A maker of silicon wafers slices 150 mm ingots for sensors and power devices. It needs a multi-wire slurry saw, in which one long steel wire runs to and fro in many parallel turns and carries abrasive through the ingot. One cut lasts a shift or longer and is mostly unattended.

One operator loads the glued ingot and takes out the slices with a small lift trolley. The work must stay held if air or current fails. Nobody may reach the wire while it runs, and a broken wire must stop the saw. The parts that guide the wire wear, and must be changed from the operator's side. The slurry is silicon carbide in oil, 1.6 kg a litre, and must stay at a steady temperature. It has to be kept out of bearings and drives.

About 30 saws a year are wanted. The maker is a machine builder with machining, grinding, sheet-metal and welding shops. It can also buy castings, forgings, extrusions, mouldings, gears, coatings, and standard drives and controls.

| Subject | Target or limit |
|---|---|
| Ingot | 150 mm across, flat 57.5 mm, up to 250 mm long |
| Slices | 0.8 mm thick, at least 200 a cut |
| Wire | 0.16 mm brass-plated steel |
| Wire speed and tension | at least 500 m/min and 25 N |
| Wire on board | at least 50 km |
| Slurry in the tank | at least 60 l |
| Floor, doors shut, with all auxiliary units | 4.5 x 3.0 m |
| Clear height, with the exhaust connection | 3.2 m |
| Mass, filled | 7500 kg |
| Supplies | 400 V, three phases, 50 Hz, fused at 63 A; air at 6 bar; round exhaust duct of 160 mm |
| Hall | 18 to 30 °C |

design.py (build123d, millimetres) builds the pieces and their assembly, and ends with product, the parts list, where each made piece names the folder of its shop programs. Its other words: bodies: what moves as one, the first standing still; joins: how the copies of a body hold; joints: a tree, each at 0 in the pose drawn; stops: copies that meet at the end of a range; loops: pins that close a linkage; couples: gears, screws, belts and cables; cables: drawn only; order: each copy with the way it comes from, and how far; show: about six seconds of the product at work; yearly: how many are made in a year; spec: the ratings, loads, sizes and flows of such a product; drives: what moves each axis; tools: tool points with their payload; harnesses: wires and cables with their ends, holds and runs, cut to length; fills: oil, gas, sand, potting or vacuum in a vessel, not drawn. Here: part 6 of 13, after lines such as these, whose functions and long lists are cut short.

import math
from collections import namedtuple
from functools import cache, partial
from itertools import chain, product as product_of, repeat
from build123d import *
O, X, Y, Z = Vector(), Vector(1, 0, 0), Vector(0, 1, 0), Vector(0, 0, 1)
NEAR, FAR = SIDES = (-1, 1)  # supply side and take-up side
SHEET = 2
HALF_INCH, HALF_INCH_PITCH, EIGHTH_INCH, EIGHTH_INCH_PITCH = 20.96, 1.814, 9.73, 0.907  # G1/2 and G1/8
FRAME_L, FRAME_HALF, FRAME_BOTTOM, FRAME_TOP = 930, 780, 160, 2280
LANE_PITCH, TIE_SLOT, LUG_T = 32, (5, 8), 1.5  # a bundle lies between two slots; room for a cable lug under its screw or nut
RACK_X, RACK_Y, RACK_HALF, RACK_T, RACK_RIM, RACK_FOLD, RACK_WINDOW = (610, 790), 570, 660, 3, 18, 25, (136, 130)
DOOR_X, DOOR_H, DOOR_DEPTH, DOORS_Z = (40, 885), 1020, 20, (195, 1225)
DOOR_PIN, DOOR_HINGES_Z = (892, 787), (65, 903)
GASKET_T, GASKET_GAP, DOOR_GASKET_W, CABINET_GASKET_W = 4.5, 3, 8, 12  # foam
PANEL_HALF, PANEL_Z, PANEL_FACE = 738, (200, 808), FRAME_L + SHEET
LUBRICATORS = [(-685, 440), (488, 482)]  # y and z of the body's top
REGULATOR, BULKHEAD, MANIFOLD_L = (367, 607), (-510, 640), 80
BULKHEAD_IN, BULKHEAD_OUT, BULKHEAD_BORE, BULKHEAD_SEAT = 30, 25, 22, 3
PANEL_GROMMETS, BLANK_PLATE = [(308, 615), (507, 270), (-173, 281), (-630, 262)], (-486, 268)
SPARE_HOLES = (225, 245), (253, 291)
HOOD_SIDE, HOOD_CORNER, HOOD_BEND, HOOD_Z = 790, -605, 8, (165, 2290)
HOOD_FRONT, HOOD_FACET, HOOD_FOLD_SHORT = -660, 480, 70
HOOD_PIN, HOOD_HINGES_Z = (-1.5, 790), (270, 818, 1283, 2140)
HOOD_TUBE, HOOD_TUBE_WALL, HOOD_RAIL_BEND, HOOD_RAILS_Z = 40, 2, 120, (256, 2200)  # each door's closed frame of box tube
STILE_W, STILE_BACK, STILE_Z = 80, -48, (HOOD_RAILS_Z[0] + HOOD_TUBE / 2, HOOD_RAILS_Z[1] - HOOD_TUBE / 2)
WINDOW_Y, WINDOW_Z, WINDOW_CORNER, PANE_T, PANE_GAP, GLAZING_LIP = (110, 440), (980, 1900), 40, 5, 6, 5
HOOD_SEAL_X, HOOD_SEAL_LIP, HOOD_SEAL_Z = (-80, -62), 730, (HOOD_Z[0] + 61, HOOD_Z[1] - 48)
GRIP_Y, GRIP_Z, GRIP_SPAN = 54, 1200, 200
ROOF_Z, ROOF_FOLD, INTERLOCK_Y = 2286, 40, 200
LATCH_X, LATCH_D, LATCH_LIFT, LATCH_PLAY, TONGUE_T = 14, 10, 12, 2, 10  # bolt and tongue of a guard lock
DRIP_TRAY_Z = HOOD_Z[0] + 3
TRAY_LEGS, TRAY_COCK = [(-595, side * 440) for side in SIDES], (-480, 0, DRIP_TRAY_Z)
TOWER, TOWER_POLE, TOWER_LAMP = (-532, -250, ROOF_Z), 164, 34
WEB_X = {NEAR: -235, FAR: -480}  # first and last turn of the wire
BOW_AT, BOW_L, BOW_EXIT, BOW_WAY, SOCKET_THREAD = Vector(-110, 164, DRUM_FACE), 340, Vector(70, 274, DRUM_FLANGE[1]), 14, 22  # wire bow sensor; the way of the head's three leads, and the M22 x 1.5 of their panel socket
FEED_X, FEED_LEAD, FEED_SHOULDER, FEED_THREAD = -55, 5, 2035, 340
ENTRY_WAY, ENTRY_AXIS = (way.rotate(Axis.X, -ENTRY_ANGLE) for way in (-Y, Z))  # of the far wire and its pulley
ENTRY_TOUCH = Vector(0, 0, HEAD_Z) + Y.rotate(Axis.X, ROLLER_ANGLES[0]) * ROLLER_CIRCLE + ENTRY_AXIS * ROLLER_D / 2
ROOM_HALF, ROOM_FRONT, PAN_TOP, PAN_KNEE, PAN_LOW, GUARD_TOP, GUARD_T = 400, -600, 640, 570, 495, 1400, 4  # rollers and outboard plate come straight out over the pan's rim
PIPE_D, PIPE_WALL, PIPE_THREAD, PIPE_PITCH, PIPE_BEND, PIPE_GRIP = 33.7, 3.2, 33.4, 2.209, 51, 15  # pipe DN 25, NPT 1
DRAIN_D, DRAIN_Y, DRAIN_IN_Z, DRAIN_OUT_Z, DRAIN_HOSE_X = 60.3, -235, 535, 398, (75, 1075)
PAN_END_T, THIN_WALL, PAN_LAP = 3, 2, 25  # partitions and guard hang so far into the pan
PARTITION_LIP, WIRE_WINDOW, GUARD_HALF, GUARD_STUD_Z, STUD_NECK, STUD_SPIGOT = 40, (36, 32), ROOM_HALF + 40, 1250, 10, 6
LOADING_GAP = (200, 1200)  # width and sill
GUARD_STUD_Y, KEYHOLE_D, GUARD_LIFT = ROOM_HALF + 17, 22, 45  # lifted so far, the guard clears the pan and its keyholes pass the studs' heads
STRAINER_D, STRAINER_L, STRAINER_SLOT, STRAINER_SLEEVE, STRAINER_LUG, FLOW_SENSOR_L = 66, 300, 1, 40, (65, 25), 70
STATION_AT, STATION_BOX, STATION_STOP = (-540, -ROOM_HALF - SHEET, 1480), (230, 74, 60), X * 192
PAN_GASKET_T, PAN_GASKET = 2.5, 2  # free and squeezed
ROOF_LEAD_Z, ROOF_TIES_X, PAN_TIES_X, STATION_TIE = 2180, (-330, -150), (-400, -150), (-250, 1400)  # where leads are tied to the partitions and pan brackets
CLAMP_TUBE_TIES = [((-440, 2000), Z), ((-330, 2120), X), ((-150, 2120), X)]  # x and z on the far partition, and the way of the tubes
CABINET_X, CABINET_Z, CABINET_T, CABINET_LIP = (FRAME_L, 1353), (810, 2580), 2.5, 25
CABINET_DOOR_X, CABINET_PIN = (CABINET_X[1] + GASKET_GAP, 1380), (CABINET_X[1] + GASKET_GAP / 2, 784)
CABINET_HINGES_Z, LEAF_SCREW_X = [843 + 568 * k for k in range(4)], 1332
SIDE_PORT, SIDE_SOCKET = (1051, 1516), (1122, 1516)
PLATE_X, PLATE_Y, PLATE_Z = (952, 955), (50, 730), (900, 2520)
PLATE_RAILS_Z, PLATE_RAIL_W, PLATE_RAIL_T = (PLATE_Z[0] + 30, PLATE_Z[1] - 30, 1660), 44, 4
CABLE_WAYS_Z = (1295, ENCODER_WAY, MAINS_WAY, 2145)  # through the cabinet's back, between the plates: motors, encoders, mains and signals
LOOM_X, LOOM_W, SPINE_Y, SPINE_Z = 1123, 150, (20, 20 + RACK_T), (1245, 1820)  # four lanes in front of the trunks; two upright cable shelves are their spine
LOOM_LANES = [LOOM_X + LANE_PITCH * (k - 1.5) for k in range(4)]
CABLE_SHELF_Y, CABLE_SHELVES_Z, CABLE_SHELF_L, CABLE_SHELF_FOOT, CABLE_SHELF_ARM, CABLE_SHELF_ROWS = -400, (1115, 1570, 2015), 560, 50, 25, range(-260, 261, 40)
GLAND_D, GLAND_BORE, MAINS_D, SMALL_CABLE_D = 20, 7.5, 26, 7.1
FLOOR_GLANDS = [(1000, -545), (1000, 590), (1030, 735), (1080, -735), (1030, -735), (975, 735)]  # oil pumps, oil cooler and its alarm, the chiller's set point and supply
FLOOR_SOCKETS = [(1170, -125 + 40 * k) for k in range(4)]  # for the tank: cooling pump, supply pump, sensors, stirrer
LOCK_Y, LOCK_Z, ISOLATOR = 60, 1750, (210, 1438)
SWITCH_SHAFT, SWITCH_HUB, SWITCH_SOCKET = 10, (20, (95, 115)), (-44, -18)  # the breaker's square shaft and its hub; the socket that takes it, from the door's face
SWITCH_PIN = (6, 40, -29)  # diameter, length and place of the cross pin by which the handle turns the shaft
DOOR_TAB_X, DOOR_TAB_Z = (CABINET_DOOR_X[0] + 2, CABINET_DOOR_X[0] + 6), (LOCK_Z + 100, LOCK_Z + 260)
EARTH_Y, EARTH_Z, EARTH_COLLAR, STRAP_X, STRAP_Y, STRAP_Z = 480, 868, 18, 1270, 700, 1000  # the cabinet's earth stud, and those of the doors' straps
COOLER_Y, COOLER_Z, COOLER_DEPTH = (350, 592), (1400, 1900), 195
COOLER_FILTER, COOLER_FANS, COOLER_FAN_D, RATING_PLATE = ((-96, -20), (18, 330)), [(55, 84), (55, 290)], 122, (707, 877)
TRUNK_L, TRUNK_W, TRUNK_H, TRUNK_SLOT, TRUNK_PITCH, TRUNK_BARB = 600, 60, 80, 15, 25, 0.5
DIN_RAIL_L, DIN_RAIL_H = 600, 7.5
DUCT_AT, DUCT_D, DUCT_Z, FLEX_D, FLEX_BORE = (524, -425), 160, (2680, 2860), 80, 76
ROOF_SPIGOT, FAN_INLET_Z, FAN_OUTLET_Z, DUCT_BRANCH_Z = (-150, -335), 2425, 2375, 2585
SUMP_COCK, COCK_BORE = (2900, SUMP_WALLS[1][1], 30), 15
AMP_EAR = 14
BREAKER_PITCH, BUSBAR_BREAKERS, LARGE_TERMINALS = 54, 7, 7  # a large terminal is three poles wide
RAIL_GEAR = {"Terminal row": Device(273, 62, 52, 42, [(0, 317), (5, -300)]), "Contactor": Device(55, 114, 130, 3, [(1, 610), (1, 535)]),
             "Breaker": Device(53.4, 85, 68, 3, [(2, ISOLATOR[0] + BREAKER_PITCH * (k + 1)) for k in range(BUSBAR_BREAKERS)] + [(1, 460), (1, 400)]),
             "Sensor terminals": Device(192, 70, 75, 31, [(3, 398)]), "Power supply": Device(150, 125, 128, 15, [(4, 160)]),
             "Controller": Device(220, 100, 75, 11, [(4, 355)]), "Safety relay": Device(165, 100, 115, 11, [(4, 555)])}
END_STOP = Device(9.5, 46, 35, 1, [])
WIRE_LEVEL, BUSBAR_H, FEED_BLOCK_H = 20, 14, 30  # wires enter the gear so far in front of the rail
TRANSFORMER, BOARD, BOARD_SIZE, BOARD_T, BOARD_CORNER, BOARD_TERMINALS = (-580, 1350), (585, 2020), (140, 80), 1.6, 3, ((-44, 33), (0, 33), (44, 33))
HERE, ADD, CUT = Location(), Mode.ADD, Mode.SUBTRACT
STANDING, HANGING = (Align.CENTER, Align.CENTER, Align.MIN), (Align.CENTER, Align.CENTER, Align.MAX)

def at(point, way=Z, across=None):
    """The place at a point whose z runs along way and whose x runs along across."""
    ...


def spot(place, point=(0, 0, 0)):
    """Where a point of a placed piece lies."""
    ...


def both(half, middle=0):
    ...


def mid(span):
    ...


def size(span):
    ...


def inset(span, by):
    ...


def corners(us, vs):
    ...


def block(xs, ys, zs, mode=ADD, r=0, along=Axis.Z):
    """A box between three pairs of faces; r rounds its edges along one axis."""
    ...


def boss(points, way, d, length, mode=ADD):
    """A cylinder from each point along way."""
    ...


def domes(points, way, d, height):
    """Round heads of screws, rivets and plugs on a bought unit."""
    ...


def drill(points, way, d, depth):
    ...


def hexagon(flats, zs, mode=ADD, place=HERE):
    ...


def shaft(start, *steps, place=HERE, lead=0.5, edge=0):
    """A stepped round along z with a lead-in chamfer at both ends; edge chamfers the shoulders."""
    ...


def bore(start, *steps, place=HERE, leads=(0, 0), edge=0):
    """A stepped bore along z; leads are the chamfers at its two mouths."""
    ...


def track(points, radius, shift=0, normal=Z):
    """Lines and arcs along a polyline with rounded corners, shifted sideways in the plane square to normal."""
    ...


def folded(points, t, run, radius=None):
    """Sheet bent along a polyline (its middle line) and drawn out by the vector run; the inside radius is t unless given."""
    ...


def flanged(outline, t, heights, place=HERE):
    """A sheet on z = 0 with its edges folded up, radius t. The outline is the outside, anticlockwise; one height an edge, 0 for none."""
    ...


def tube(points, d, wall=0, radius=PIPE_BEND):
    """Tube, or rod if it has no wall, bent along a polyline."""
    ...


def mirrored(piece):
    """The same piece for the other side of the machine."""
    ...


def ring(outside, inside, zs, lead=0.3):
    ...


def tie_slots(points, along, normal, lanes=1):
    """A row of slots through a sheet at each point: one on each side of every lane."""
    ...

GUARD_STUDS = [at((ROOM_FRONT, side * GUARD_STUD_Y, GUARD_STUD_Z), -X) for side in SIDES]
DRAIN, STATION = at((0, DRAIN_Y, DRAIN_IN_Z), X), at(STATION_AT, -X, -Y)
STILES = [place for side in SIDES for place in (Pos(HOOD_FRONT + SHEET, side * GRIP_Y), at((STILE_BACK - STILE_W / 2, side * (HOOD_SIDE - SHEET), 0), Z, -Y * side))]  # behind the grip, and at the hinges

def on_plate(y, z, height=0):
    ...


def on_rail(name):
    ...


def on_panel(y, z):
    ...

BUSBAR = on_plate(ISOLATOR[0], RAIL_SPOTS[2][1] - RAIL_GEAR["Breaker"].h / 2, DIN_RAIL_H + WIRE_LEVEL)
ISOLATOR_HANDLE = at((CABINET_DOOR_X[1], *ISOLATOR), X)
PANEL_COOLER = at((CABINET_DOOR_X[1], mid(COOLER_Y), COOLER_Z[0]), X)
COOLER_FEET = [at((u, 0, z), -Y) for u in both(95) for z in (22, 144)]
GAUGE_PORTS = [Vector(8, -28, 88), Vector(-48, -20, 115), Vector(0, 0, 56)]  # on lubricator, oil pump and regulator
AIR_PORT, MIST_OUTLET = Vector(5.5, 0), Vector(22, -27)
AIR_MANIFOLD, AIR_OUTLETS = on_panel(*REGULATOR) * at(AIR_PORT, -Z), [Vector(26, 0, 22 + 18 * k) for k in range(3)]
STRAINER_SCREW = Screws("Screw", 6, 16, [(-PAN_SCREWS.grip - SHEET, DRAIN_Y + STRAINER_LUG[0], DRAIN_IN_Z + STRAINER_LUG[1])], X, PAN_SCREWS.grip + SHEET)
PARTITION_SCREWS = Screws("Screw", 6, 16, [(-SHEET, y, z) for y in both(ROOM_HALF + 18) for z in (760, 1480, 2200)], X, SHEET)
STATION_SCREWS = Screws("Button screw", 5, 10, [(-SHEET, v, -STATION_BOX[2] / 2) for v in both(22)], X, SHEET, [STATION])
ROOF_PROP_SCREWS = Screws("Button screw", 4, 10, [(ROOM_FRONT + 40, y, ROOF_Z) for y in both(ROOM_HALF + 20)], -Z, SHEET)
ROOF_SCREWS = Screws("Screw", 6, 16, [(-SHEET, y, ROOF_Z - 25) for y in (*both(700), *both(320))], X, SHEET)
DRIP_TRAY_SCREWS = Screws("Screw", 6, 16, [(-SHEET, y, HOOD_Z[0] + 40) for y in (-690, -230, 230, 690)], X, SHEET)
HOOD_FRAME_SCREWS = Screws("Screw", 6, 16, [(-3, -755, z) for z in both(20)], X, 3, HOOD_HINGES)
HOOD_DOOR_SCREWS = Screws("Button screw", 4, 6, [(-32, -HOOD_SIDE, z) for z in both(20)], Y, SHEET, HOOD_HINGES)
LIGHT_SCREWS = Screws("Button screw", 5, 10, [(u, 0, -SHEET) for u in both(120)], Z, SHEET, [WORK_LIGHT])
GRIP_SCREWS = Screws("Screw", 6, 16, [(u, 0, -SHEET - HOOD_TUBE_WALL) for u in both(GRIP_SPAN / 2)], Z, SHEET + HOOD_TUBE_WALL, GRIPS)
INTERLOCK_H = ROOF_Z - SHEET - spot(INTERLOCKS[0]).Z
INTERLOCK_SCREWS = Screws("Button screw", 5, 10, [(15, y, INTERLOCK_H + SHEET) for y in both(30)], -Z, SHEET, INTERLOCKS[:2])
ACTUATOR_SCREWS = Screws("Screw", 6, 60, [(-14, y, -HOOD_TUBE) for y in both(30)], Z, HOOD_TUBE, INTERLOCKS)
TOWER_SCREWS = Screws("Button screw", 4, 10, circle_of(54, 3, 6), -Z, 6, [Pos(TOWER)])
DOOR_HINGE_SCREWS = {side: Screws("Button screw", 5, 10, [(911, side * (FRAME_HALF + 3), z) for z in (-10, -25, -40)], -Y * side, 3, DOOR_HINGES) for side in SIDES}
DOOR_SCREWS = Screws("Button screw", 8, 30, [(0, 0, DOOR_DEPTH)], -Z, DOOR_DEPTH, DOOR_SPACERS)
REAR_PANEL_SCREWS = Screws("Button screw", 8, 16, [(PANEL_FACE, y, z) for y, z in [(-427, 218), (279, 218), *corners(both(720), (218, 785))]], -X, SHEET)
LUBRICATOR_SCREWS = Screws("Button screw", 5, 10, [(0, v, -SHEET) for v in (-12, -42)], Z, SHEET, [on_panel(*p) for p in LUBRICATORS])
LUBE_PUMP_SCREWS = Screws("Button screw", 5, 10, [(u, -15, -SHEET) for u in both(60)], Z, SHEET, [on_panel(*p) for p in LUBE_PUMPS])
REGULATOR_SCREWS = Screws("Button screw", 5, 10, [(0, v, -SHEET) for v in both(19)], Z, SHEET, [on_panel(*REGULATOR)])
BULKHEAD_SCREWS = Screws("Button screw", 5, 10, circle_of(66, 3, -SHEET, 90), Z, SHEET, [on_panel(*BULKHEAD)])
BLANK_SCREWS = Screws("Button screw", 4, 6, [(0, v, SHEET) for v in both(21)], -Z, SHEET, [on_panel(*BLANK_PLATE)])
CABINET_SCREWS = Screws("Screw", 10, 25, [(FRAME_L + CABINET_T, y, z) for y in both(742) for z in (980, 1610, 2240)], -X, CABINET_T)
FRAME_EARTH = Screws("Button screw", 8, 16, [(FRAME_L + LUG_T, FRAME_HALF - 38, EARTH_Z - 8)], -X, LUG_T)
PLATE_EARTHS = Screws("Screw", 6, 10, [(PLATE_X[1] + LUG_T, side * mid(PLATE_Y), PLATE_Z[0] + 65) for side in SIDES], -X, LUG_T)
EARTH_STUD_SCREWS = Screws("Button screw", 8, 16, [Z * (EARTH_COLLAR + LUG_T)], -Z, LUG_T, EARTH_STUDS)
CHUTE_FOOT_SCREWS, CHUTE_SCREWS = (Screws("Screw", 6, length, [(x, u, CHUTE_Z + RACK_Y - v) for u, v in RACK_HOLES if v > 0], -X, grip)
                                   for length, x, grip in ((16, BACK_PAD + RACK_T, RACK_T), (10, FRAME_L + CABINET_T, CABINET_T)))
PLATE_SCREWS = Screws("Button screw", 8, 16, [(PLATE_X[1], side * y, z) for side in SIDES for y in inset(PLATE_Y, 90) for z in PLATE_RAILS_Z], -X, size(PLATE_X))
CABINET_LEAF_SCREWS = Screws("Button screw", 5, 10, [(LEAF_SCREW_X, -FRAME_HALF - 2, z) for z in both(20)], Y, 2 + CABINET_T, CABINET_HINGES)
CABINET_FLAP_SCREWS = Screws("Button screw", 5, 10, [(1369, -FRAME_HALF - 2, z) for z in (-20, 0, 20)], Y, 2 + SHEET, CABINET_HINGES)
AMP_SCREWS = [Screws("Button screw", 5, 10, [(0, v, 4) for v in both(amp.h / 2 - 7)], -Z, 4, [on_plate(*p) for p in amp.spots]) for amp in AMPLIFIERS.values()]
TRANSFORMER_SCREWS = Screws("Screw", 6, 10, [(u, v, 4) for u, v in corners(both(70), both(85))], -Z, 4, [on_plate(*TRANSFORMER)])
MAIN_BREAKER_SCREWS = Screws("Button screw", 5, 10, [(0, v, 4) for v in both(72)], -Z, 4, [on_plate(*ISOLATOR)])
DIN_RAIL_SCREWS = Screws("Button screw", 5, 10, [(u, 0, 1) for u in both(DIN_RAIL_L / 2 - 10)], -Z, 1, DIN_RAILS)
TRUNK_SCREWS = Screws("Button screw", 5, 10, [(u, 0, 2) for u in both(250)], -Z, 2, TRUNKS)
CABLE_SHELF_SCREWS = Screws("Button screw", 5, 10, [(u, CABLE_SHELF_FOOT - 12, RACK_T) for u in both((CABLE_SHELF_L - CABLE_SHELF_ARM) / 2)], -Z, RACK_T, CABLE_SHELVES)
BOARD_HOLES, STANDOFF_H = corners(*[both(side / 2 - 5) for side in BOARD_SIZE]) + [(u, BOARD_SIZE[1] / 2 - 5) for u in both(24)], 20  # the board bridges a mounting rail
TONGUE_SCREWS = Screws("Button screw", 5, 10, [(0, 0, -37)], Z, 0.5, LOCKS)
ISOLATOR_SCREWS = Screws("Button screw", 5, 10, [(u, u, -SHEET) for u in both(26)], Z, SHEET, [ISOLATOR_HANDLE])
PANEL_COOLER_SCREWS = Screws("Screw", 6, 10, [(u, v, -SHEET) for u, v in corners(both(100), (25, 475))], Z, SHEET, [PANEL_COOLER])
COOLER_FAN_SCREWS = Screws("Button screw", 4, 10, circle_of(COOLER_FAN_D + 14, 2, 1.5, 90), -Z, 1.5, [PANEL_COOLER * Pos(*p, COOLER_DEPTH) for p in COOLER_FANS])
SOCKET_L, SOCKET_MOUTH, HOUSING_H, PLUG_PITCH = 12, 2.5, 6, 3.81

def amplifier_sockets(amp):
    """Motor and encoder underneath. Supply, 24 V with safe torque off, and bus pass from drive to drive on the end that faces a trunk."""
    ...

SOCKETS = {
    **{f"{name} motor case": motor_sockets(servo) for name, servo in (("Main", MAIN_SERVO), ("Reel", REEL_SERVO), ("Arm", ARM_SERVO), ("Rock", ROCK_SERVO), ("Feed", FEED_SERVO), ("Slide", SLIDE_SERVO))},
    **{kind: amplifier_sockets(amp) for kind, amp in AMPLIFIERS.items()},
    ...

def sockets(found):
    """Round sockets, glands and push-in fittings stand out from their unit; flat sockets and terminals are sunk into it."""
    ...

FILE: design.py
def make_partition(side):
    """Hangs into the pan, and carries the roof on its upper fold."""
    wall, lip, front = side * (ROOM_HALF + SHEET / 2), side * (ROOM_HALF + PARTITION_LIP), ROOM_FRONT + SHEET / 2
    xs, shoulder, top = inset((ROOM_FRONT, 0), 10), ROOF_Z - ROOF_FOLD - 4, ROOF_Z - 1.5 * SHEET
    wire = ENTRY_TOUCH + ENTRY_WAY * (ROOM_HALF - ENTRY_TOUCH.Y) / ENTRY_WAY.Y
    with BuildPart() as sheet:
        folded([(-SHEET / 2, lip, PAN_TOP), (-SHEET / 2, wall, PAN_TOP), (front, wall, PAN_TOP), (front, lip, PAN_TOP)], SHEET, Z * (shoulder - PAN_TOP))
        folded([(xs[0], wall, PAN_TOP - PAN_LAP), (xs[0], wall, top), (xs[0], lip, top)], SHEET, X * size(xs))
        block(both(WIRE_WINDOW[0] / 2, WEB_X[side] - side * 5), both(5, wall), both(WIRE_WINDOW[1] / 2, round(wire.Z) - 1), CUT, 6, Axis.Y)  # the wire passes here
        drill([spot(stud) for stud in GUARD_STUDS], X, STUD_SPIGOT + 0.1, SHEET)
        for (x, z), way in [((x, ROOF_LEAD_Z), X) for x in ROOF_TIES_X] + (CLAMP_TUBE_TIES if side == FAR else [(STATION_TIE, X)]):
            tie_slots([(x, wall, z)], way, Y)
        PARTITION_SCREWS.clear()
        STATION_SCREWS.clear(HERE)
        ROOF_PROP_SCREWS.tap()
    return sheet.part


def make_near_partition():
    return make_partition(NEAR)


def make_far_partition():
    return make_partition(FAR)


def make_splash_guard():
    """Stands on the pan with two studs in its keyholes, and lifts off by its hand holes."""
    xs = (ROOM_FRONT - GUARD_T, ROOM_FRONT)
    with BuildPart() as guard:
        block(xs, both(GUARD_HALF), (PAN_TOP, GUARD_TOP), r=10, along=Axis.X)
        block(xs, both(ROOM_HALF), both(PAN_LAP, PAN_TOP), r=10, along=Axis.X)
        block(xs, both(LOADING_GAP[0] / 2), (LOADING_GAP[1], GUARD_TOP + 50), CUT, 40, Axis.X)  # the ingot is loaded through here
        for y in both(GUARD_STUD_Y):
            block(xs, both(STUD_NECK / 2 + 0.75, y), (GUARD_STUD_Z - GUARD_LIFT, GUARD_STUD_Z + STUD_NECK), CUT, STUD_NECK / 2, Axis.X)
            drill([(xs[0], y, GUARD_STUD_Z - GUARD_LIFT)], X, KEYHOLE_D, GUARD_T)
        for y in both(300):
            block(xs, both(50, y), both(15, GUARD_TOP - 45), CUT, 14, Axis.X)
    return guard.part


def make_guard_stud():
    with BuildPart() as stud:
        shaft(-SHEET, (STUD_SPIGOT, 0), (STUD_NECK, GUARD_T + 0.6), (KEYHOLE_D - 2, GUARD_T + 5), lead=0.3, edge=0.3)
    return stud.part


def make_drain_strainer():
    """Sticks in the pan's drain, held by one screw, and comes out for rinsing. Its slots are narrower than the nozzles' slits."""
    seat = -PAN_END_T - PAN_GASKET
    sleeve, tip = DRAIN_D - 2 * THIN_WALL - 0.5, seat - STRAINER_L
    with BuildPart() as strainer:
        shaft(tip, (STRAINER_D, seat), (sleeve, seat + STRAINER_SLEEVE))
        with BuildSketch(Plane.XY.offset(seat)):
            SlotCenterPoint(Vector(STRAINER_LUG) / 2, STRAINER_LUG, 20)
        extrude(amount=-SHEET)
        STRAINER_SCREW.clear(DRAIN)
        bore(tip + 1.5, (STRAINER_D - 3, seat - 1.5), (sleeve - 3, seat + STRAINER_SLEEVE))
        with Locations((0, 0, mid((tip, seat)))), PolarLocations(STRAINER_D / 2, 36):
            Box(6, STRAINER_SLOT, STRAINER_L - 20, mode=CUT)
    return strainer.part


def make_flow_sensor():
    """Stops the feed when the nozzles get too little slurry."""
    with BuildPart() as sensor:
        shaft(0, (40, FLOW_SENSOR_L), (PIPE_THREAD, FLOW_SENSOR_L + PIPE_GRIP))
        hexagon(41, (0, 20))
        shaft(0, (30, 55), (12, 68), place=at(Z * 45, Y))  # electronics and plug
        bore(0, (PIPE_THREAD, PIPE_GRIP + 3), (BULKHEAD_BORE, FLOW_SENSOR_L + PIPE_GRIP))
    return sensor.part


def make_work_station():
    """At the operator's hand while the hood is open: clamp and release work only as long as they are held."""
    length, height, depth = STATION_BOX
    with BuildPart() as station:
        block((0, length), both(height / 2), (-depth, 0), r=6)
        for k in range(2):
            shaft(0, (29, 8), (23, 11), place=Pos(62 + 36 * k, 0))
        sockets(SOCKETS["Work station"])
        drill([STATION_STOP], -Z, 22, depth)
        STATION_SCREWS.tap()
    return station.part


# ---------------------------------------------------------------- Hood

def hood_line(inward, rear):
    """The near half of the hood in plan, so far inside its outer face, from the frame to the edge of the flat front."""
    slant = math.atan2(HOOD_CORNER - HOOD_FRONT, HOOD_SIDE - HOOD_FACET)
    return [(rear, inward - HOOD_SIDE), (HOOD_CORNER + inward * math.tan(math.pi / 4 - slant / 2), inward - HOOD_SIDE),
            (HOOD_FRONT + inward, inward * math.tan(slant / 2) - HOOD_FACET)]


def hood_plan(inward):
    half = hood_line(inward, 0)
    return [(x, -y) for x, y in half] + half[::-1]


@cache
def make_near_hood_door():
    plan = [*hood_line(SHEET / 2, -7), (HOOD_FRONT + SHEET / 2, -4), (HOOD_FRONT + 22, -4)]
    with BuildPart() as door:
        folded([(*p, HOOD_Z[0]) for p in plan], SHEET, Z * size(HOOD_Z), HOOD_BEND)
        for zs in zip(HOOD_Z, inset(HOOD_Z, HOOD_FOLD_SHORT)):  # the edge fold stops short of tray and roof
            block(both(30, HOOD_FRONT), (-15, 0), zs, CUT)
        block(both(5, HOOD_FRONT), [-y for y in WINDOW_Y], WINDOW_Z, CUT, WINDOW_CORNER, Axis.X)
        for screws in (HOOD_DOOR_SCREWS, GRIP_SCREWS):
            screws.clear(HERE)
    return door.part


def make_far_hood_door():
    return mirrored(make_near_hood_door())


def box_section(plane, width):
    """Box tube of the doors' frames, HOOD_TUBE deep along the plane's x."""
    with BuildSketch(plane) as section:
        RectangleRounded(HOOD_TUBE, width, 2 * HOOD_TUBE_WALL)
        RectangleRounded(HOOD_TUBE - 2 * HOOD_TUBE_WALL, width - 2 * HOOD_TUBE_WALL, HOOD_TUBE_WALL, mode=CUT)
    return section.sketch


def hood_rail_path():
    inward = SHEET + HOOD_TUBE / 2
    return [Vector(p) for p in (*hood_line(inward, STILE_BACK), (HOOD_FRONT + inward, STILE_W / 2 - GRIP_Y))]


def make_hood_rail():
    """Closes a door's frame above and below, and carries the tongue of a guard lock. The skin is stitch-welded to the frame."""
    path = hood_rail_path()
    with BuildPart() as rail:
        sweep(box_section(Plane(path[0], x_dir=Y, z_dir=-X), HOOD_TUBE), Wire(track(path, HOOD_RAIL_BEND)))
        ACTUATOR_SCREWS.clear(Pos(0, 0, HOOD_RAILS_Z[1]))
    return rail.part


def make_hood_stile():
    """Stands between the rails, with the side that lies on the skin on x = 0. Two stiles keep a door from twisting."""
    with BuildPart() as stile:
        extrude(box_section(Plane((HOOD_TUBE / 2, 0, STILE_Z[0])), STILE_W), size(STILE_Z))
        GRIP_SCREWS.clear(STILES[0])
        drill([(HOOD_TUBE, 0, z) for z in both(GRIP_SPAN / 2, GRIP_Z)], -X, 12, HOOD_TUBE_WALL)  # these pass the heads of the grip's screws, and vent the tube for welding
    return stile.part


def make_hood_seal():
    """On the hinge stile. Its lip lies on the frame, and closes the gap at the door's hinges."""
    y, z = 1 + SHEET + HOOD_TUBE - HOOD_SIDE, -size(HOOD_SEAL_Z) / 2
    with BuildPart() as seal:
        folded([*[(x, y, z) for x in HOOD_SEAL_X], (0, -HOOD_SEAL_LIP, z)], 2, Z * size(HOOD_SEAL_Z))
    return seal.part

def make_roof():
    with BuildPart() as roof:
        flanged(hood_plan(6), SHEET, ROOF_FOLD, Pos(0, 0, ROOF_Z) * Rot(180, 0, 0))
        block((FEED_X - 52, 0), both(62), (ROOF_Z - ROOF_FOLD, ROOF_Z), CUT)  # the feed drive stands through the roof
        drill([(*ROOF_SPIGOT, ROOF_Z)], -Z, FLEX_BORE + 0.1, SHEET)
        drill([TOWER], -Z, 16, SHEET)
        TOWER_SCREWS.tap(HERE)
        INTERLOCK_SCREWS.clear(HERE)
        LIGHT_SCREWS.clear(HERE)
        ROOF_SCREWS.clear()
        ROOF_PROP_SCREWS.clear()
    return roof.part


def make_roof_seal():
    with BuildPart() as seal:  # closes the roof round the feed drive
        block((FEED_X - 70, 0), both(80), (ROOF_Z, ROOF_Z + 3), r=8)
        block((FEED_X - 43.5, 50), both(43.5), both(5, ROOF_Z), CUT, 43)
    return seal.part


def make_drip_tray():
    with BuildPart() as tray:  # corners welded
        flanged(hood_plan(6), SHEET, 55, Pos(0, 0, DRIP_TRAY_Z))
        drill([TRAY_COCK], Z, COCK_BORE, SHEET)
        DRIP_TRAY_SCREWS.clear()
    return tray.part


def make_tray_leg():
    with BuildPart() as leg:  # its foot is screwed out to the floor once the frame is level
        shaft(0, (50, 8), (28, 45), (41, DRIP_TRAY_Z - 1), lead=1)
        hexagon(30, (8, 20))
        block(both(45), both(45), (DRIP_TRAY_Z - 3, DRIP_TRAY_Z), r=8)
    return leg.part


def make_door_edge_seal():
    """On the far door's fold; it closes the gap between the doors."""
    with BuildPart() as seal:
        block((HOOD_FRONT + 11, HOOD_FRONT + 21), (-4, 3), inset(HOOD_Z, HOOD_FOLD_SHORT))
        fillet(seal.edges().filter_by(Axis.Z).group_by(Axis.Y)[0], 4)
    return seal.part


def window(inward, thickness, mode=ADD):
    """The shape of a door's opening, so far inside its edge."""
    block(both(size(WINDOW_Y) / 2 - inward), both(size(WINDOW_Z) / 2 - inward), both(thickness / 2), mode, WINDOW_CORNER - inward)


def make_window_pane():
    with BuildPart() as pane:
        window(PANE_GAP, PANE_T)
    return pane.part


def make_glazing_strip():
    """An H of rubber: one groove grips the door's sheet, the other the pane."""
    with BuildPart() as strip:
        window(-GLAZING_LIP, 16)
        window(-GLAZING_LIP, SHEET, CUT)
        window(0, SHEET)
        window(PANE_GAP - 1, PANE_T, CUT)
        window(PANE_GAP + GLAZING_LIP, 16, CUT)
    return strip.part


def make_work_light():
    with BuildPart() as light:
        block(both(150), both(20), (0, 30))
        fillet(light.edges().filter_by(Axis.X).group_by(Axis.Z)[-1], 14)
        sockets(SOCKETS["Work light"])
        LIGHT_SCREWS.tap()
    return light.part


def make_door_grip():
    half = GRIP_SPAN / 2
    with BuildPart() as grip:
        tube([(-half, 0, 0), (-half, 0, 50), (half, 0, 50), (half, 0, 0)], 16, radius=22)
        GRIP_SCREWS.tap()
    return grip.part


def knuckles(pin, d, length, fixed):
    """Three knuckles on the pin at (x, y): the outer two and the pin on the fixed leaf, the middle one on the flap."""
    third, place = length / 6, Pos(*pin)
    if fixed:
        bore(-third, (d + 6, third), place=place)
        shaft(-length / 2, (d, -third), (d / 2, third), (d, length / 2), place=place)
    else:
        for zs in ((-length / 2, 0.1 - third), (third - 0.1, length / 2)):
            bore(zs[0], (d + 6, zs[1]), place=place)
        boss([(*pin, 0.1 - third)], Z, d, 2 * third - 0.2)
        bore(-third, (d / 2 + 0.1, third), place=place)


def make_hood_hinge_leaf():
    with BuildPart() as leaf:
        block((-3, 0), (-HOOD_PIN[1], -738), both(37.5))
        knuckles((HOOD_PIN[0], -HOOD_PIN[1]), 10, 75, True)
        HOOD_FRAME_SCREWS.clear()
    return leaf.part


def make_hood_hinge_flap():
    with BuildPart() as flap:
        block((-46, -3.5), (SHEET - HOOD_SIDE, SHEET + 4 - HOOD_SIDE), both(37.5))
        knuckles((HOOD_PIN[0], -HOOD_PIN[1]), 10, 75, False)
        HOOD_DOOR_SCREWS.tap()
    return flap.part


def make_interlock():
    """A spring holds its bolt in the door's tongue. The solenoid lifts it only once wire and reels stand still."""
    with BuildPart() as switch:
        block((0, 30), both(44), (TONGUE_T + 1.5, INTERLOCK_H), r=3)
        drill([X * LATCH_X], Z, LATCH_D + 0.1, 35 + LATCH_LIFT)
        sockets(SOCKETS["Interlock"])
        INTERLOCK_SCREWS.tap()
    return switch.part


def make_interlock_actuator():
    with BuildPart() as actuator:
        block((-23, 0), both(44), (0, 25), r=3)
        block((-10, 2 * LATCH_X), both(16), (0, TONGUE_T), r=6)
        drill([X * LATCH_X], Z, LATCH_D + 2 * LATCH_PLAY, TONGUE_T)
        ACTUATOR_SCREWS.tap()
    return actuator.part


def make_tower_pole():
    with BuildPart() as pole:
        shaft(0, (70, 6), (36, 20), (22, TOWER_POLE - 60), (50, TOWER_POLE))
        boss([Z * TOWER_POLE], Z, 8, 3 * TOWER_LAMP)  # the rod through the lamps
        shaft(TOWER_POLE + 3 * TOWER_LAMP, (50, TOWER_POLE + 3 * TOWER_LAMP + 6), lead=1.5)  # cap
        sockets(SOCKETS["Tower pole"])
        TOWER_SCREWS.clear()
    return pole.part


def make_tower_lamp():
    with BuildPart() as lamp:
        shaft(0, (50, TOWER_LAMP), lead=1.5)
        drill([O], Z, 8, TOWER_LAMP)
    return lamp.part


# ---------------------------------------------------------------- Service doors and rear panel

@cache
def make_near_service_door():
    with BuildPart() as door:
        flanged(corners(DOOR_X, (-DOOR_H, 0)), SHEET, DOOR_DEPTH - GASKET_GAP, at((0, -FRAME_HALF - DOOR_DEPTH, 0), Y))
        DOOR_SCREWS.clear(Pos(0, 0, DOORS_Z[0]))
    return door.part


def make_far_service_door():
    return mirrored(make_near_service_door())


def make_door_spacer():
    return ring(16, 9, (0, DOOR_DEPTH - SHEET))


def gasket(width, height, strip_w):
    """Foam strip round an opening, at its free thickness; the door's folded edge sinks a third into it."""
    with BuildPart() as strip:
        with BuildSketch():
            RectangleRounded(width, height, 4)
            Rectangle(width - 2 * strip_w, height - 2 * strip_w, mode=CUT)
        extrude(amount=GASKET_T)
    return strip.part


def make_door_gasket():
    return gasket(size(DOOR_X), DOOR_H, DOOR_GASKET_W)


def make_flag_hinge_leaf():
    x, y = DOOR_PIN
    with BuildPart() as leaf:
        block((x, x + 29), (-FRAME_HALF - 3, -FRAME_HALF), (-50, 0))
        shaft(-50, (12, 0), (7, 40), place=Pos(x, -y))
        DOOR_HINGE_SCREWS[NEAR].clear()
    return leaf.part


def make_flag_hinge_flap():
    x, y = DOOR_PIN
    with BuildPart() as flap:
        block((DOOR_X[1], DOOR_X[1] + 3), (-FRAME_HALF - DOOR_DEPTH + 4, -FRAME_HALF - 2), (0, 50))
        shaft(0, (12, 50), place=Pos(x, -y))
        drill([(x, -y, 0)], Z, 7.1, 44)
    return flap.part


def make_rear_panel():
    with BuildPart() as panel:
        block((FRAME_L, PANEL_FACE), both(PANEL_HALF), PANEL_Z, r=4, along=Axis.X)
        for d, points in ((100, [(DRAIN_Y, DRAIN_OUT_Z)]), (22, PANEL_GROMMETS), (36, [BULKHEAD]), (22, [BLANK_PLATE, REGULATOR]), (4.5, corners(*SPARE_HOLES))):
            drill([(FRAME_L, *p) for p in points], X, d, SHEET)
        drill([spot(on_panel(*p), MIST_OUTLET) for p in LUBRICATORS], -X, 14, SHEET)  # behind the lubricators
        for screws in (REAR_PANEL_SCREWS, LUBRICATOR_SCREWS, LUBE_PUMP_SCREWS, REGULATOR_SCREWS, BULKHEAD_SCREWS):
            screws.clear(HERE)
        BLANK_SCREWS.tap(HERE)
    return panel.part


def make_blank_plate():
    with BuildPart() as plate:
        block(both(19), both(29), (0, SHEET), r=3)
        BLANK_SCREWS.clear()
    return plate.part


def make_bulkhead():
    with BuildPart() as bulkhead:
        shaft(-BULKHEAD_IN, (PIPE_THREAD, PIPE_GRIP - BULKHEAD_IN), (30, -8), (35, 0), (80, 6), (44, BULKHEAD_OUT), lead=1)
        bore(-BULKHEAD_IN, (BULKHEAD_BORE, BULKHEAD_SEAT), (PIPE_THREAD + 0.6, 8), (PIPE_THREAD, BULKHEAD_OUT))
        BULKHEAD_SCREWS.tap()
    return bulkhead.part


def make_lubricator_body():
    upright = at((0, 0, 48), Y)
    with BuildPart() as body:
        block(both(38), (-55, 0), (0, 88), r=12, along=Axis.Y)
        shaft(-170, (20, -158), (50, 68, -145), (68, -55), place=upright)  # bowl
        boss([(-38, -25, 48)], -X, 20, 16)
        drill([GAUGE_PORTS[0]], -Z, EIGHTH_INCH, 10)
        sockets(SOCKETS["Lubricator body"])
        LUBRICATOR_SCREWS.tap()
    return body.part


def make_lubricator_dome():
    with BuildPart() as dome:
        shaft(0, (74, 20), (74, 46, 32), (44, 58), place=at((0, 0, 48), Y))
    return dome.part


def make_lubricator_cap():
    with BuildPart() as cap:
        shaft(58, (24, 80), place=at((0, 0, 48), Y), lead=2)
    return cap.part


def make_lube_pump():
    with BuildPart() as pump:
        block(both(80), (-38, 0), (0, 115), r=6, along=Axis.Y)
        block((-72, 0), (0, 55), (10, 105), r=8, along=Axis.X)  # motor
        block((4, 80), (0, 88), (4, 110), r=5, along=Axis.Y)  # timer
        boss([(12, -30, 122)], Y, 24, 55)  # filler
        drill([GAUGE_PORTS[1]], -Z, EIGHTH_INCH, 10)
        sockets(SOCKETS["Lube pump"])
        LUBE_PUMP_SCREWS.tap()
    return pump.part


def make_lube_reservoir():
    with BuildPart() as tank:
        block(both(72), (-160, -38), (6, 108), r=14, along=Axis.Y)
        block(both(69), (-157, -38), (9, 105), CUT, 11, Axis.Y)
    return tank.part


def make_regulator():
    u, v, mouth = SOCKETS["Regulator"]["in"].points[0]
    with BuildPart() as regulator:
        block(both(26), both(24), (0, 56), r=8, along=Axis.Y)
        boss([(0, 24, 28)], Y, 30, 8)
        drill([GAUGE_PORTS[2]], -Z, EIGHTH_INCH, 10)
        drill([AIR_PORT], Z, EIGHTH_INCH, 10)
        tube([(0, v, 32), (u, v, 32), (u, v, mouth + SOCKET_L)], 12, radius=7)  # inlet elbow
        sockets(SOCKETS["Regulator"])
        REGULATOR_SCREWS.tap()
    return regulator.part


def make_regulator_knob():
    with BuildPart() as knob:
        shaft(24, (50, 34), (36, 70), (42, 100), place=at((0, 0, 28), Y), lead=2)
        drill([(0, 24, 28)], Y, 30, 9)
    return knob.part


def make_air_manifold():
    """Its pressure switch stops the saw when the air for the work clamp and the oil mist fails."""
    with BuildPart() as manifold:
        shaft(-8, (EIGHTH_INCH, 5), (13, MANIFOLD_L), (23, MANIFOLD_L + 38))
        hexagon(24, (MANIFOLD_L, MANIFOLD_L + 18))
        boss(AIR_OUTLETS, -X, 12, 26)
        sockets(SOCKETS["Air manifold"])
        drill(AIR_OUTLETS, -X, 5, 26)
        bore(-8, (6, MANIFOLD_L))
    return manifold.part


def make_gauge_case():
    with BuildPart() as gauge:
        shaft(-8, (EIGHTH_INCH, 0), (14, 6), (43, 26), lead=1)
        bore(23, (38, 26))
    return gauge.part


def make_gauge_dial():
    with BuildPart() as dial:
        shaft(23, (38, 24.5), (5, 25.5), lead=0.2)
        block((-3, 14), both(0.6), (24.5, 25.2))
        with Locations((0, 0, 24.5)), PolarLocations(16, 11, -45, 297):
            Box(3, 0.6, 0.6, mode=CUT)
    return dial.part


# ---------------------------------------------------------------- Electrical cabinet

def make_cabinet_shell():
    back, front = inset(CABINET_X, CABINET_T / 2)
    wall, lip = FRAME_HALF - CABINET_T / 2, FRAME_HALF - CABINET_LIP
    plan = [(front, -lip), (front, -wall), (back, -wall), (back, wall), (front, wall), (front, lip)]
    with BuildPart() as shell:
        folded([(*p, CABINET_Z[0]) for p in plan], CABINET_T, Z * size(CABINET_Z))
        drill([(FRAME_L, 0, z) for z in CABLE_WAYS_Z], X, 84, CABINET_T)
        x, z = SIDE_PORT
        drill([(x, -FRAME_HALF, z)], Y, 26, CABINET_T)
        drill([(u, -FRAME_HALF, z) for u in both(28, x)], Y, 6, CABINET_T)
        drill([(SIDE_SOCKET[0], -FRAME_HALF, SIDE_SOCKET[1])], Y, 22, CABINET_T)
        drill([spot(FRAME_EARTH.own[0], -Z * LUG_T)], X, 50, CABINET_T)  # the earth lug lies on the frame itself
        CABINET_SCREWS.clear()
        CABINET_LEAF_SCREWS.clear(HERE)
        CHUTE_SCREWS.clear()
    return shell.part


def cabinet_end(place):
    """Top or floor: it lies inside the shell, with its front edge folded inward."""
    back, lip = CABINET_X[0] + CABINET_T, FRAME_HALF - CABINET_LIP
    flanged(corners((back, CABINET_X[1]), both(lip)), CABINET_T, (0, CABINET_LIP, 0, 0), place)
    with BuildSketch(Plane(place)) as wings:
        with Locations((back, 0)):
            RectangleRounded(size(CABINET_X) - 3 * CABINET_T, 2 * (FRAME_HALF - CABINET_T), CABINET_T, align=(Align.MIN, Align.CENTER))
    extrude(wings.sketch, CABINET_T)


def make_cabinet_floor():
    with BuildPart() as floor:
        cabinet_end(Pos(0, 0, CABINET_Z[0]))
        for d, points in ((GLAND_D, FLOOR_GLANDS), (SOCKET_THREAD, FLOOR_SOCKETS)):
            drill([(*p, CABINET_Z[0]) for p in points], Z, d, CABINET_T)
    return floor.part


def make_cabinet_top():
    with BuildPart() as top:
        cabinet_end(Pos(0, 0, CABINET_Z[1]) * Rot(180, 0, 0))
    return top.part


def make_lock_bar():
    with BuildPart() as bar:
        block((CABINET_X[1] - 6, CABINET_X[1]), both(30), inset(CABINET_Z, CABINET_LIP))
    return bar.part


def cabinet_door(side):
    ys = sorted((side * 2, side * FRAME_HALF))
    flanged(corners(ys, (-CABINET_Z[1], -CABINET_Z[0])), SHEET, size(CABINET_DOOR_X), at((CABINET_DOOR_X[1], 0, 0), -X))
    drill([(CABINET_DOOR_X[1], side * LOCK_Y, LOCK_Z)], -X, 22.2, SHEET)
    CABINET_FLAP_SCREWS.clear(HERE)


def make_near_cabinet_door():
    with BuildPart() as door:
        cabinet_door(NEAR)
    return door.part


def make_far_cabinet_door():
    with BuildPart() as door:
        cabinet_door(FAR)
        drill([spot(ISOLATOR_HANDLE)], -X, 50, SHEET)
        block((CABINET_X[1], DOOR_TAB_X[1] + 1), (0, 10), inset(DOOR_TAB_Z, -2), CUT)  # for the near door's tab
        for z in inset(COOLER_Z, 140):  # air to and from the cooler
            block(both(5, CABINET_DOOR_X[1]), inset(COOLER_Y, 40), both(80, z), CUT, 10, Axis.X)
        ISOLATOR_SCREWS.clear(HERE)
        PANEL_COOLER_SCREWS.clear(HERE)
    return door.part


def make_door_tab():
    """Reaches from the near door behind the far one, so that neither opens unless the isolator is off."""
    with BuildPart() as tab:
        block(DOOR_TAB_X, (-2, 24), DOOR_TAB_Z)
        fillet(tab.edges().filter_by(Axis.X).group_by(Axis.Y)[-1], 3)
    return tab.part


def make_hinge_strip():
    """Welded behind a cabinet door's edge, it gives the hinge screws their thread."""
    with BuildPart() as strip:
        block((CABINET_DOOR_X[0], CABINET_DOOR_X[0] + 20), (SHEET - FRAME_HALF, SHEET + 5 - FRAME_HALF), inset(CABINET_Z, 5))
        CABINET_FLAP_SCREWS.tap(HERE)
    return strip.part


def make_leaf_strip():
    """The same behind the cabinet's side."""
    with BuildPart() as strip:
        block(both(10, LEAF_SCREW_X), (CABINET_T - FRAME_HALF, CABINET_T + 5 - FRAME_HALF), inset(CABINET_Z, 5))
        CABINET_LEAF_SCREWS.tap(HERE)
    return strip.part


def make_cabinet_gasket():
    return gasket(FRAME_HALF - 2, size(CABINET_Z) - 2, CABINET_GASKET_W)


def make_earth_stud():
    with BuildPart() as stud:
        shaft(0, (18, EARTH_COLLAR))
        EARTH_STUD_SCREWS.tap(through=EARTH_COLLAR - 2)
    return stud.part


def make_rating_plate():
    with BuildPart() as plate:
        block(both(40), both(34), (0, 1), r=3)
        for corner in corners(both(36), both(30)):
            shaft(1, (5, 1.6), (5, 2.5, 2.6), place=Pos(*corner))  # rivet heads
    return plate.part


def make_cabinet_hinge(fixed):
    x, y = CABINET_PIN
    with BuildPart() as leaf:
        block((x - 32, x - 0.3) if fixed else (x + 0.3, CABINET_DOOR_X[1]), (-FRAME_HALF - 2, -FRAME_HALF), both(31))
        fillet(leaf.edges().filter_by(Axis.Y).group_by(Axis.X)[0 if fixed else -1], 4)
        knuckles((x, -y), 7.6, 62, fixed)
        (CABINET_LEAF_SCREWS if fixed else CABINET_FLAP_SCREWS).clear()
    return leaf.part


def make_lock_housing():
    with BuildPart() as housing:
        shaft(-32.8, (22, 0), (28, 5))
        bore(-33, (12.1, -6), (18.1, 5))
    return housing.part


def make_lock_spindle():
    with BuildPart() as spindle:
        shaft(-33, (12, -6), (18, -2))
        block(both(4), both(4), (-2, 4))  # for the square key
        block(both(3.5), both(3.5), (-36.5, -33))  # drives the tongue
        TONGUE_SCREWS.tap()
    return spindle.part


def make_lock_tongue():
    with BuildPart() as tongue:
        block((-10, 45), both(14), (-37, -33))
        bearing_face = tongue.faces().sort_by(Axis.Z)[-1]
        chamfer(bearing_face.edges().filter_by(Axis.X), 8, 2.5, reference=bearing_face)  # the ramps draw the door onto its gasket
        block(both(3.55), both(3.55), (-37, -33), CUT)
    return tongue.part


def make_panel_nut():  # M22 x 1.5
    with BuildPart() as nut:
        hexagon(27, (-5, 0))
        bore(-5, (22, 0))
    return nut.part


def make_side_socket():
    with BuildPart() as body:
        shaft(-20, (22, 0), (32, 4), (26, 20), (26, 18, 24))
        sockets(SOCKETS["Side socket"])
    return body.part


def make_isolator_base():
    with BuildPart() as base:
        block(both(38), both(39), (0, 22), r=6)
        chamfer(base.edges().group_by(Axis.Z)[-1], 2)
        bore(0, (24, 8), (16.1, 22))
        with Locations((0, 0, 22)), PolarLocations(33, 4):
            Box(6, 0.8, 1, mode=CUT)  # ticks of the switch positions
        ISOLATOR_SCREWS.tap()
    return base.part


def make_isolator_handle():
    """Its coupling reaches through the door, and takes the breaker's shaft and its cross pin as the door shuts."""
    (mouth, floor), slot = SWITCH_SOCKET, SWITCH_PIN[0] + 0.4
    with BuildPart() as handle:
        shaft(mouth, (SWITCH_PIN[1] + 2, floor + 6), (23, 7.9), (16, 22.1), (58, 28), (58, 50, 32))
        block(both(8), both(27), (28, 50), r=6)
        block(both(3), (-22, 14), (48.5, 50), CUT, 1)  # padlock slide
        block(both(0.6), (18, 27), (49, 50), CUT)  # pointer
        block(both(slot / 2), both(SWITCH_PIN[1]), (mouth, SWITCH_PIN[2] + slot), CUT)
        bore(mouth, (30, 1.5 * SWITCH_SHAFT, mouth + 7), (1.5 * SWITCH_SHAFT, floor))  # funnel
    return handle.part


def make_main_breaker():
    with BuildPart() as breaker:
        block(both(38), both(80), (0, 4))
        block(both(38), both(65), (4, 70), r=2)
        block(both(36), both(40), (70, 115), r=4)  # rotary drive
        drill([Z * SWITCH_HUB[1][0]], Z, SWITCH_HUB[0] + 0.1, size(SWITCH_HUB[1]))
        drill([(u, v, 70) for u in (-25, 0, 25) for v in both(53)], -Z, 12, 20)
        sockets(SOCKETS["Main breaker"])
        MAIN_BREAKER_SCREWS.clear()
    return breaker.part


def make_breaker_shaft():
    (hub, (foot, top)), (d, length, place), door = SWITCH_HUB, SWITCH_PIN, CABINET_DOOR_X[1] - PLATE_X[1]
    with BuildPart() as rod:
        shaft(foot, (hub, top + 25))
        block(both(SWITCH_SHAFT / 2), both(SWITCH_SHAFT / 2), (top, door + SWITCH_SOCKET[1] - 2))
        boss([(0, -length / 2, door + place)], Y, d, length)
    return rod.part

def make_panel_cooler():
    half, height = size(COOLER_Y) / 2, size(COOLER_Z)
    with BuildPart() as cooler:
        block(both(half), (0, height), (0, COOLER_DEPTH), r=3, along=Axis.Y)
        for side in SIDES:
            block(both(1, side * half), (0, height), both(0.6, 158), CUT)  # seam of the front cover
            block(both(1.5, side * half), (0, height), (0, 3), CUT)  # seam of the back plate
            domes([(side * half, v, z) for v in (17, height - 17) for z in (11, 147)], X * side, 7, 2)
        domes([(-half, 24, 181)], -X, 18, 3)
        domes([(17, 0, 147)], -Y, 7, 2)
        drill([spot(foot) for foot in COOLER_FEET], Y, 6, 12)
        boss([(0, 0, 128)], -Y, 12, 20)  # condensate
        boss([(0, 0, 128)], -Y, 22, 1)
        block(*[inset(span, -7) for span in COOLER_FILTER], (COOLER_DEPTH, COOLER_DEPTH + 2))  # frame of the filter
        block(*COOLER_FILTER, (COOLER_DEPTH - 12, COOLER_DEPTH - 5), CUT)
        block(*[inset(span, 3) for span in COOLER_FILTER], (COOLER_DEPTH - 5, COOLER_DEPTH + 2), CUT)
        drill([(*p, COOLER_DEPTH) for p in COOLER_FANS], -Z, COOLER_FAN_D, 25)
        sockets(SOCKETS["Panel cooler"])
        PANEL_COOLER_SCREWS.tap()
        COOLER_FAN_SCREWS.tap(PANEL_COOLER)
    return cooler.part


def make_cooler_foot():
    with BuildPart() as foot:
        shaft(-10, (6, 0), (25, 22), lead=1.5)
    return foot.part


def make_cooler_filter():
    with BuildPart() as mat:
        block(*COOLER_FILTER, (COOLER_DEPTH - 12, COOLER_DEPTH - 5))
    return mat.part


def make_cooler_fan():
    with BuildPart() as fan:
        shaft(-25, (COOLER_FAN_D, 1.5))
        block(both(6), both(COOLER_FAN_D / 2 + 13), (0, 1.5), r=5)
        bore(-22, (COOLER_FAN_D - 6, 0))
        with Locations(*[mesh for mesh in GridLocations(9, 9, 13, 13) if mesh.position.length < COOLER_FAN_D / 2 - 8]):
            Box(7.8, 7.8, 1.5, align=STANDING, mode=CUT)
        boss([(0, 0, -22)], Z, 46, 17)
        COOLER_FAN_SCREWS.clear()
    return fan.part


def mounting_plate(side):
    block(PLATE_X, [side * y for y in PLATE_Y], PLATE_Z, r=5, along=Axis.X)
    PLATE_SCREWS.clear()
    for screws in (TRUNK_SCREWS, DIN_RAIL_SCREWS, CABLE_SHELF_SCREWS):
        screws.tap(HERE)
    PLATE_EARTHS.tap()


def make_drive_plate():
    with BuildPart() as plate:
        mounting_plate(NEAR)
        for screws in (*AMP_SCREWS, TRANSFORMER_SCREWS):
            screws.tap(HERE)
    return plate.part


def make_control_plate():
    with BuildPart() as plate:
        mounting_plate(FAR)
        MAIN_BREAKER_SCREWS.tap(HERE)
        drill([spot(on_plate(*BOARD), p) for p in BOARD_HOLES], -X, 3, size(PLATE_X))
    return plate.part


def make_plate_rail():
    """Three of these stiffen the cabinet's back and carry the mounting plates."""
    xs, half = (FRAME_L + CABINET_T, PLATE_X[0] - PLATE_RAIL_T / 2), PLATE_Y[1] - 10
    with BuildPart() as rail:
        folded([(x, -half, z) for x, z in corners(xs, both((PLATE_RAIL_W - PLATE_RAIL_T) / 2))], PLATE_RAIL_T, Y * 2 * half)
        PLATE_SCREWS.tap(Pos(0, 0, PLATE_RAILS_Z[0]))
    return rail.part


def make_cable_shelf():
    """Carries the looms in front of the trunks, on two arms that leave the trunks' slots free."""
    u, v, middle = -CABLE_SHELF_L / 2, -RACK_T / 2, LOOM_X - PLATE_X[1]
    back, front = both(LOOM_W / 2, middle)
    with BuildPart() as shelf:
        folded([(u, CABLE_SHELF_FOOT, -v), (u, v, -v), (u, v, front + 5), (u, RACK_FOLD, front + 5)], RACK_T, X * CABLE_SHELF_L)
        block(both(CABLE_SHELF_L / 2 - CABLE_SHELF_ARM), both(CABLE_SHELF_FOOT), (-20, back), CUT, 10, Axis.Y)
        tie_slots([(row, 0, middle) for row in CABLE_SHELF_ROWS], X, Y, len(LOOM_LANES))
        CABLE_SHELF_SCREWS.clear()
    return shelf.part


def make_port_patch():
    with BuildPart() as patch:  # closes the unused port from inside
        block(both(38), both(20), (0, 1.5), r=5)
    return patch.part


def make_amplifier(amp):
    half = amp.h / 2 - AMP_EAR
    with BuildPart() as drive:
        block(both(amp.w / 2), both(amp.h / 2), (0, 4))
        block(both(amp.w / 2), both(half), (4, amp.depth - 12), r=2)
        with Locations((0, 0, 8)), GridLocations(10, 0, amp.w // 10 - 1, 1):
            Box(6, amp.h, 0.25 * amp.depth, align=STANDING, mode=CUT)  # heat sink
        for vs in ((8 - half, 30 - half), (-18, 18)):
            block(both(0.35 * amp.w), vs, (amp.depth - 12, amp.depth))  # terminal cover and keys
        sockets(amplifier_sockets(amp))
        block(both(16), (half - 28, half - 12), (amp.depth - 14, amp.depth), CUT)  # display
        drill([(0, v, 0) for v in both(amp.h / 2 - 7)], Z, 5.5, 4)
    return drive.part


def make_transformer():
    with BuildPart() as transformer:
        block(both(90), both(98), (0, 4))
        block(both(90), both(38), (4, 155))
        block(both(58), both(70), (34, 125), r=20)
        block(both(50), (38, 58), (10, 30), r=2)  # terminals
        sockets(SOCKETS["Transformer"])
        TRANSFORMER_SCREWS.clear()
    return transformer.part


def make_din_rail():  # EN 60715, 35 x 7.5
    half = [(13.5, 0), (13.5, DIN_RAIL_H - 1), (17.5, DIN_RAIL_H - 1), (17.5, DIN_RAIL_H), (12.5, DIN_RAIL_H), (12.5, 1)]
    with BuildPart() as rail:
        with BuildSketch(Plane.YZ):
            Polygon(*half, *[(-v, z) for v, z in half[::-1]], align=None)
        extrude(amount=DIN_RAIL_L / 2, both=True)
        DIN_RAIL_SCREWS.clear()
    return rail.part


def make_rail_device(kind):
    """Control gear whose back clips over the rail; z = 0 is the rail's face."""
    width, height, depth, count, *_ = RAIL_GEAR.get(kind, END_STOP)
    with BuildPart() as device:
        block(both(width / 2), both(height / 2), (-5, 0.7 * depth))
        block(both(width / 2), both(0.27 * height), (0.7 * depth, depth))
        block(both(width), both(17.5), (-1, 0), CUT)
        block(both(width), both(17), (-5, -1), CUT)
        drill([(width * ((k + 0.5) / count - 0.5), v, 0.7 * depth) for k in range(count) for v in both(0.35 * height)], -Z, min(7, 0.6 * width / count), 3)
        sockets(SOCKETS.get(kind, {}))
    return device.part


def make_busbar():
    """A comb whose pins are pushed into the spring jaws under the breakers, with the feed block at its end."""
    breaker = SOCKETS["Breaker"]["bottom"]
    pins = [spot(BUSBAR.inverse() * place, point) for place in on_rail("Breaker")[:BUSBAR_BREAKERS] for point in breaker.points]
    with BuildPart() as comb:
        block(both(BREAKER_PITCH / 2), (-FEED_BLOCK_H, 0), both(12), r=2)
        block((0, pins[-1].X + 8), (-BUSBAR_H, 0), both(9))
        boss(pins, Y, breaker.d, SOCKET_MOUTH)
        sockets(SOCKETS["Busbar"])
    return comb.part


def make_trunk():
    with BuildPart() as trunk:
        block(both(TRUNK_L / 2), both(TRUNK_W / 2), (0, TRUNK_H))
        block(both(TRUNK_L / 2), both(TRUNK_W / 2 - 2), (2, TRUNK_H), CUT)
        add(make_trunk_lid(), mode=CUT)  # grooves for its barbs
        with Locations((0, 0, 8)), GridLocations(TRUNK_PITCH, 0, TRUNK_L // TRUNK_PITCH - 1, 1):
            Box(TRUNK_SLOT, TRUNK_W, TRUNK_H, align=STANDING, mode=CUT)
        TRUNK_SCREWS.clear()
    return trunk.part
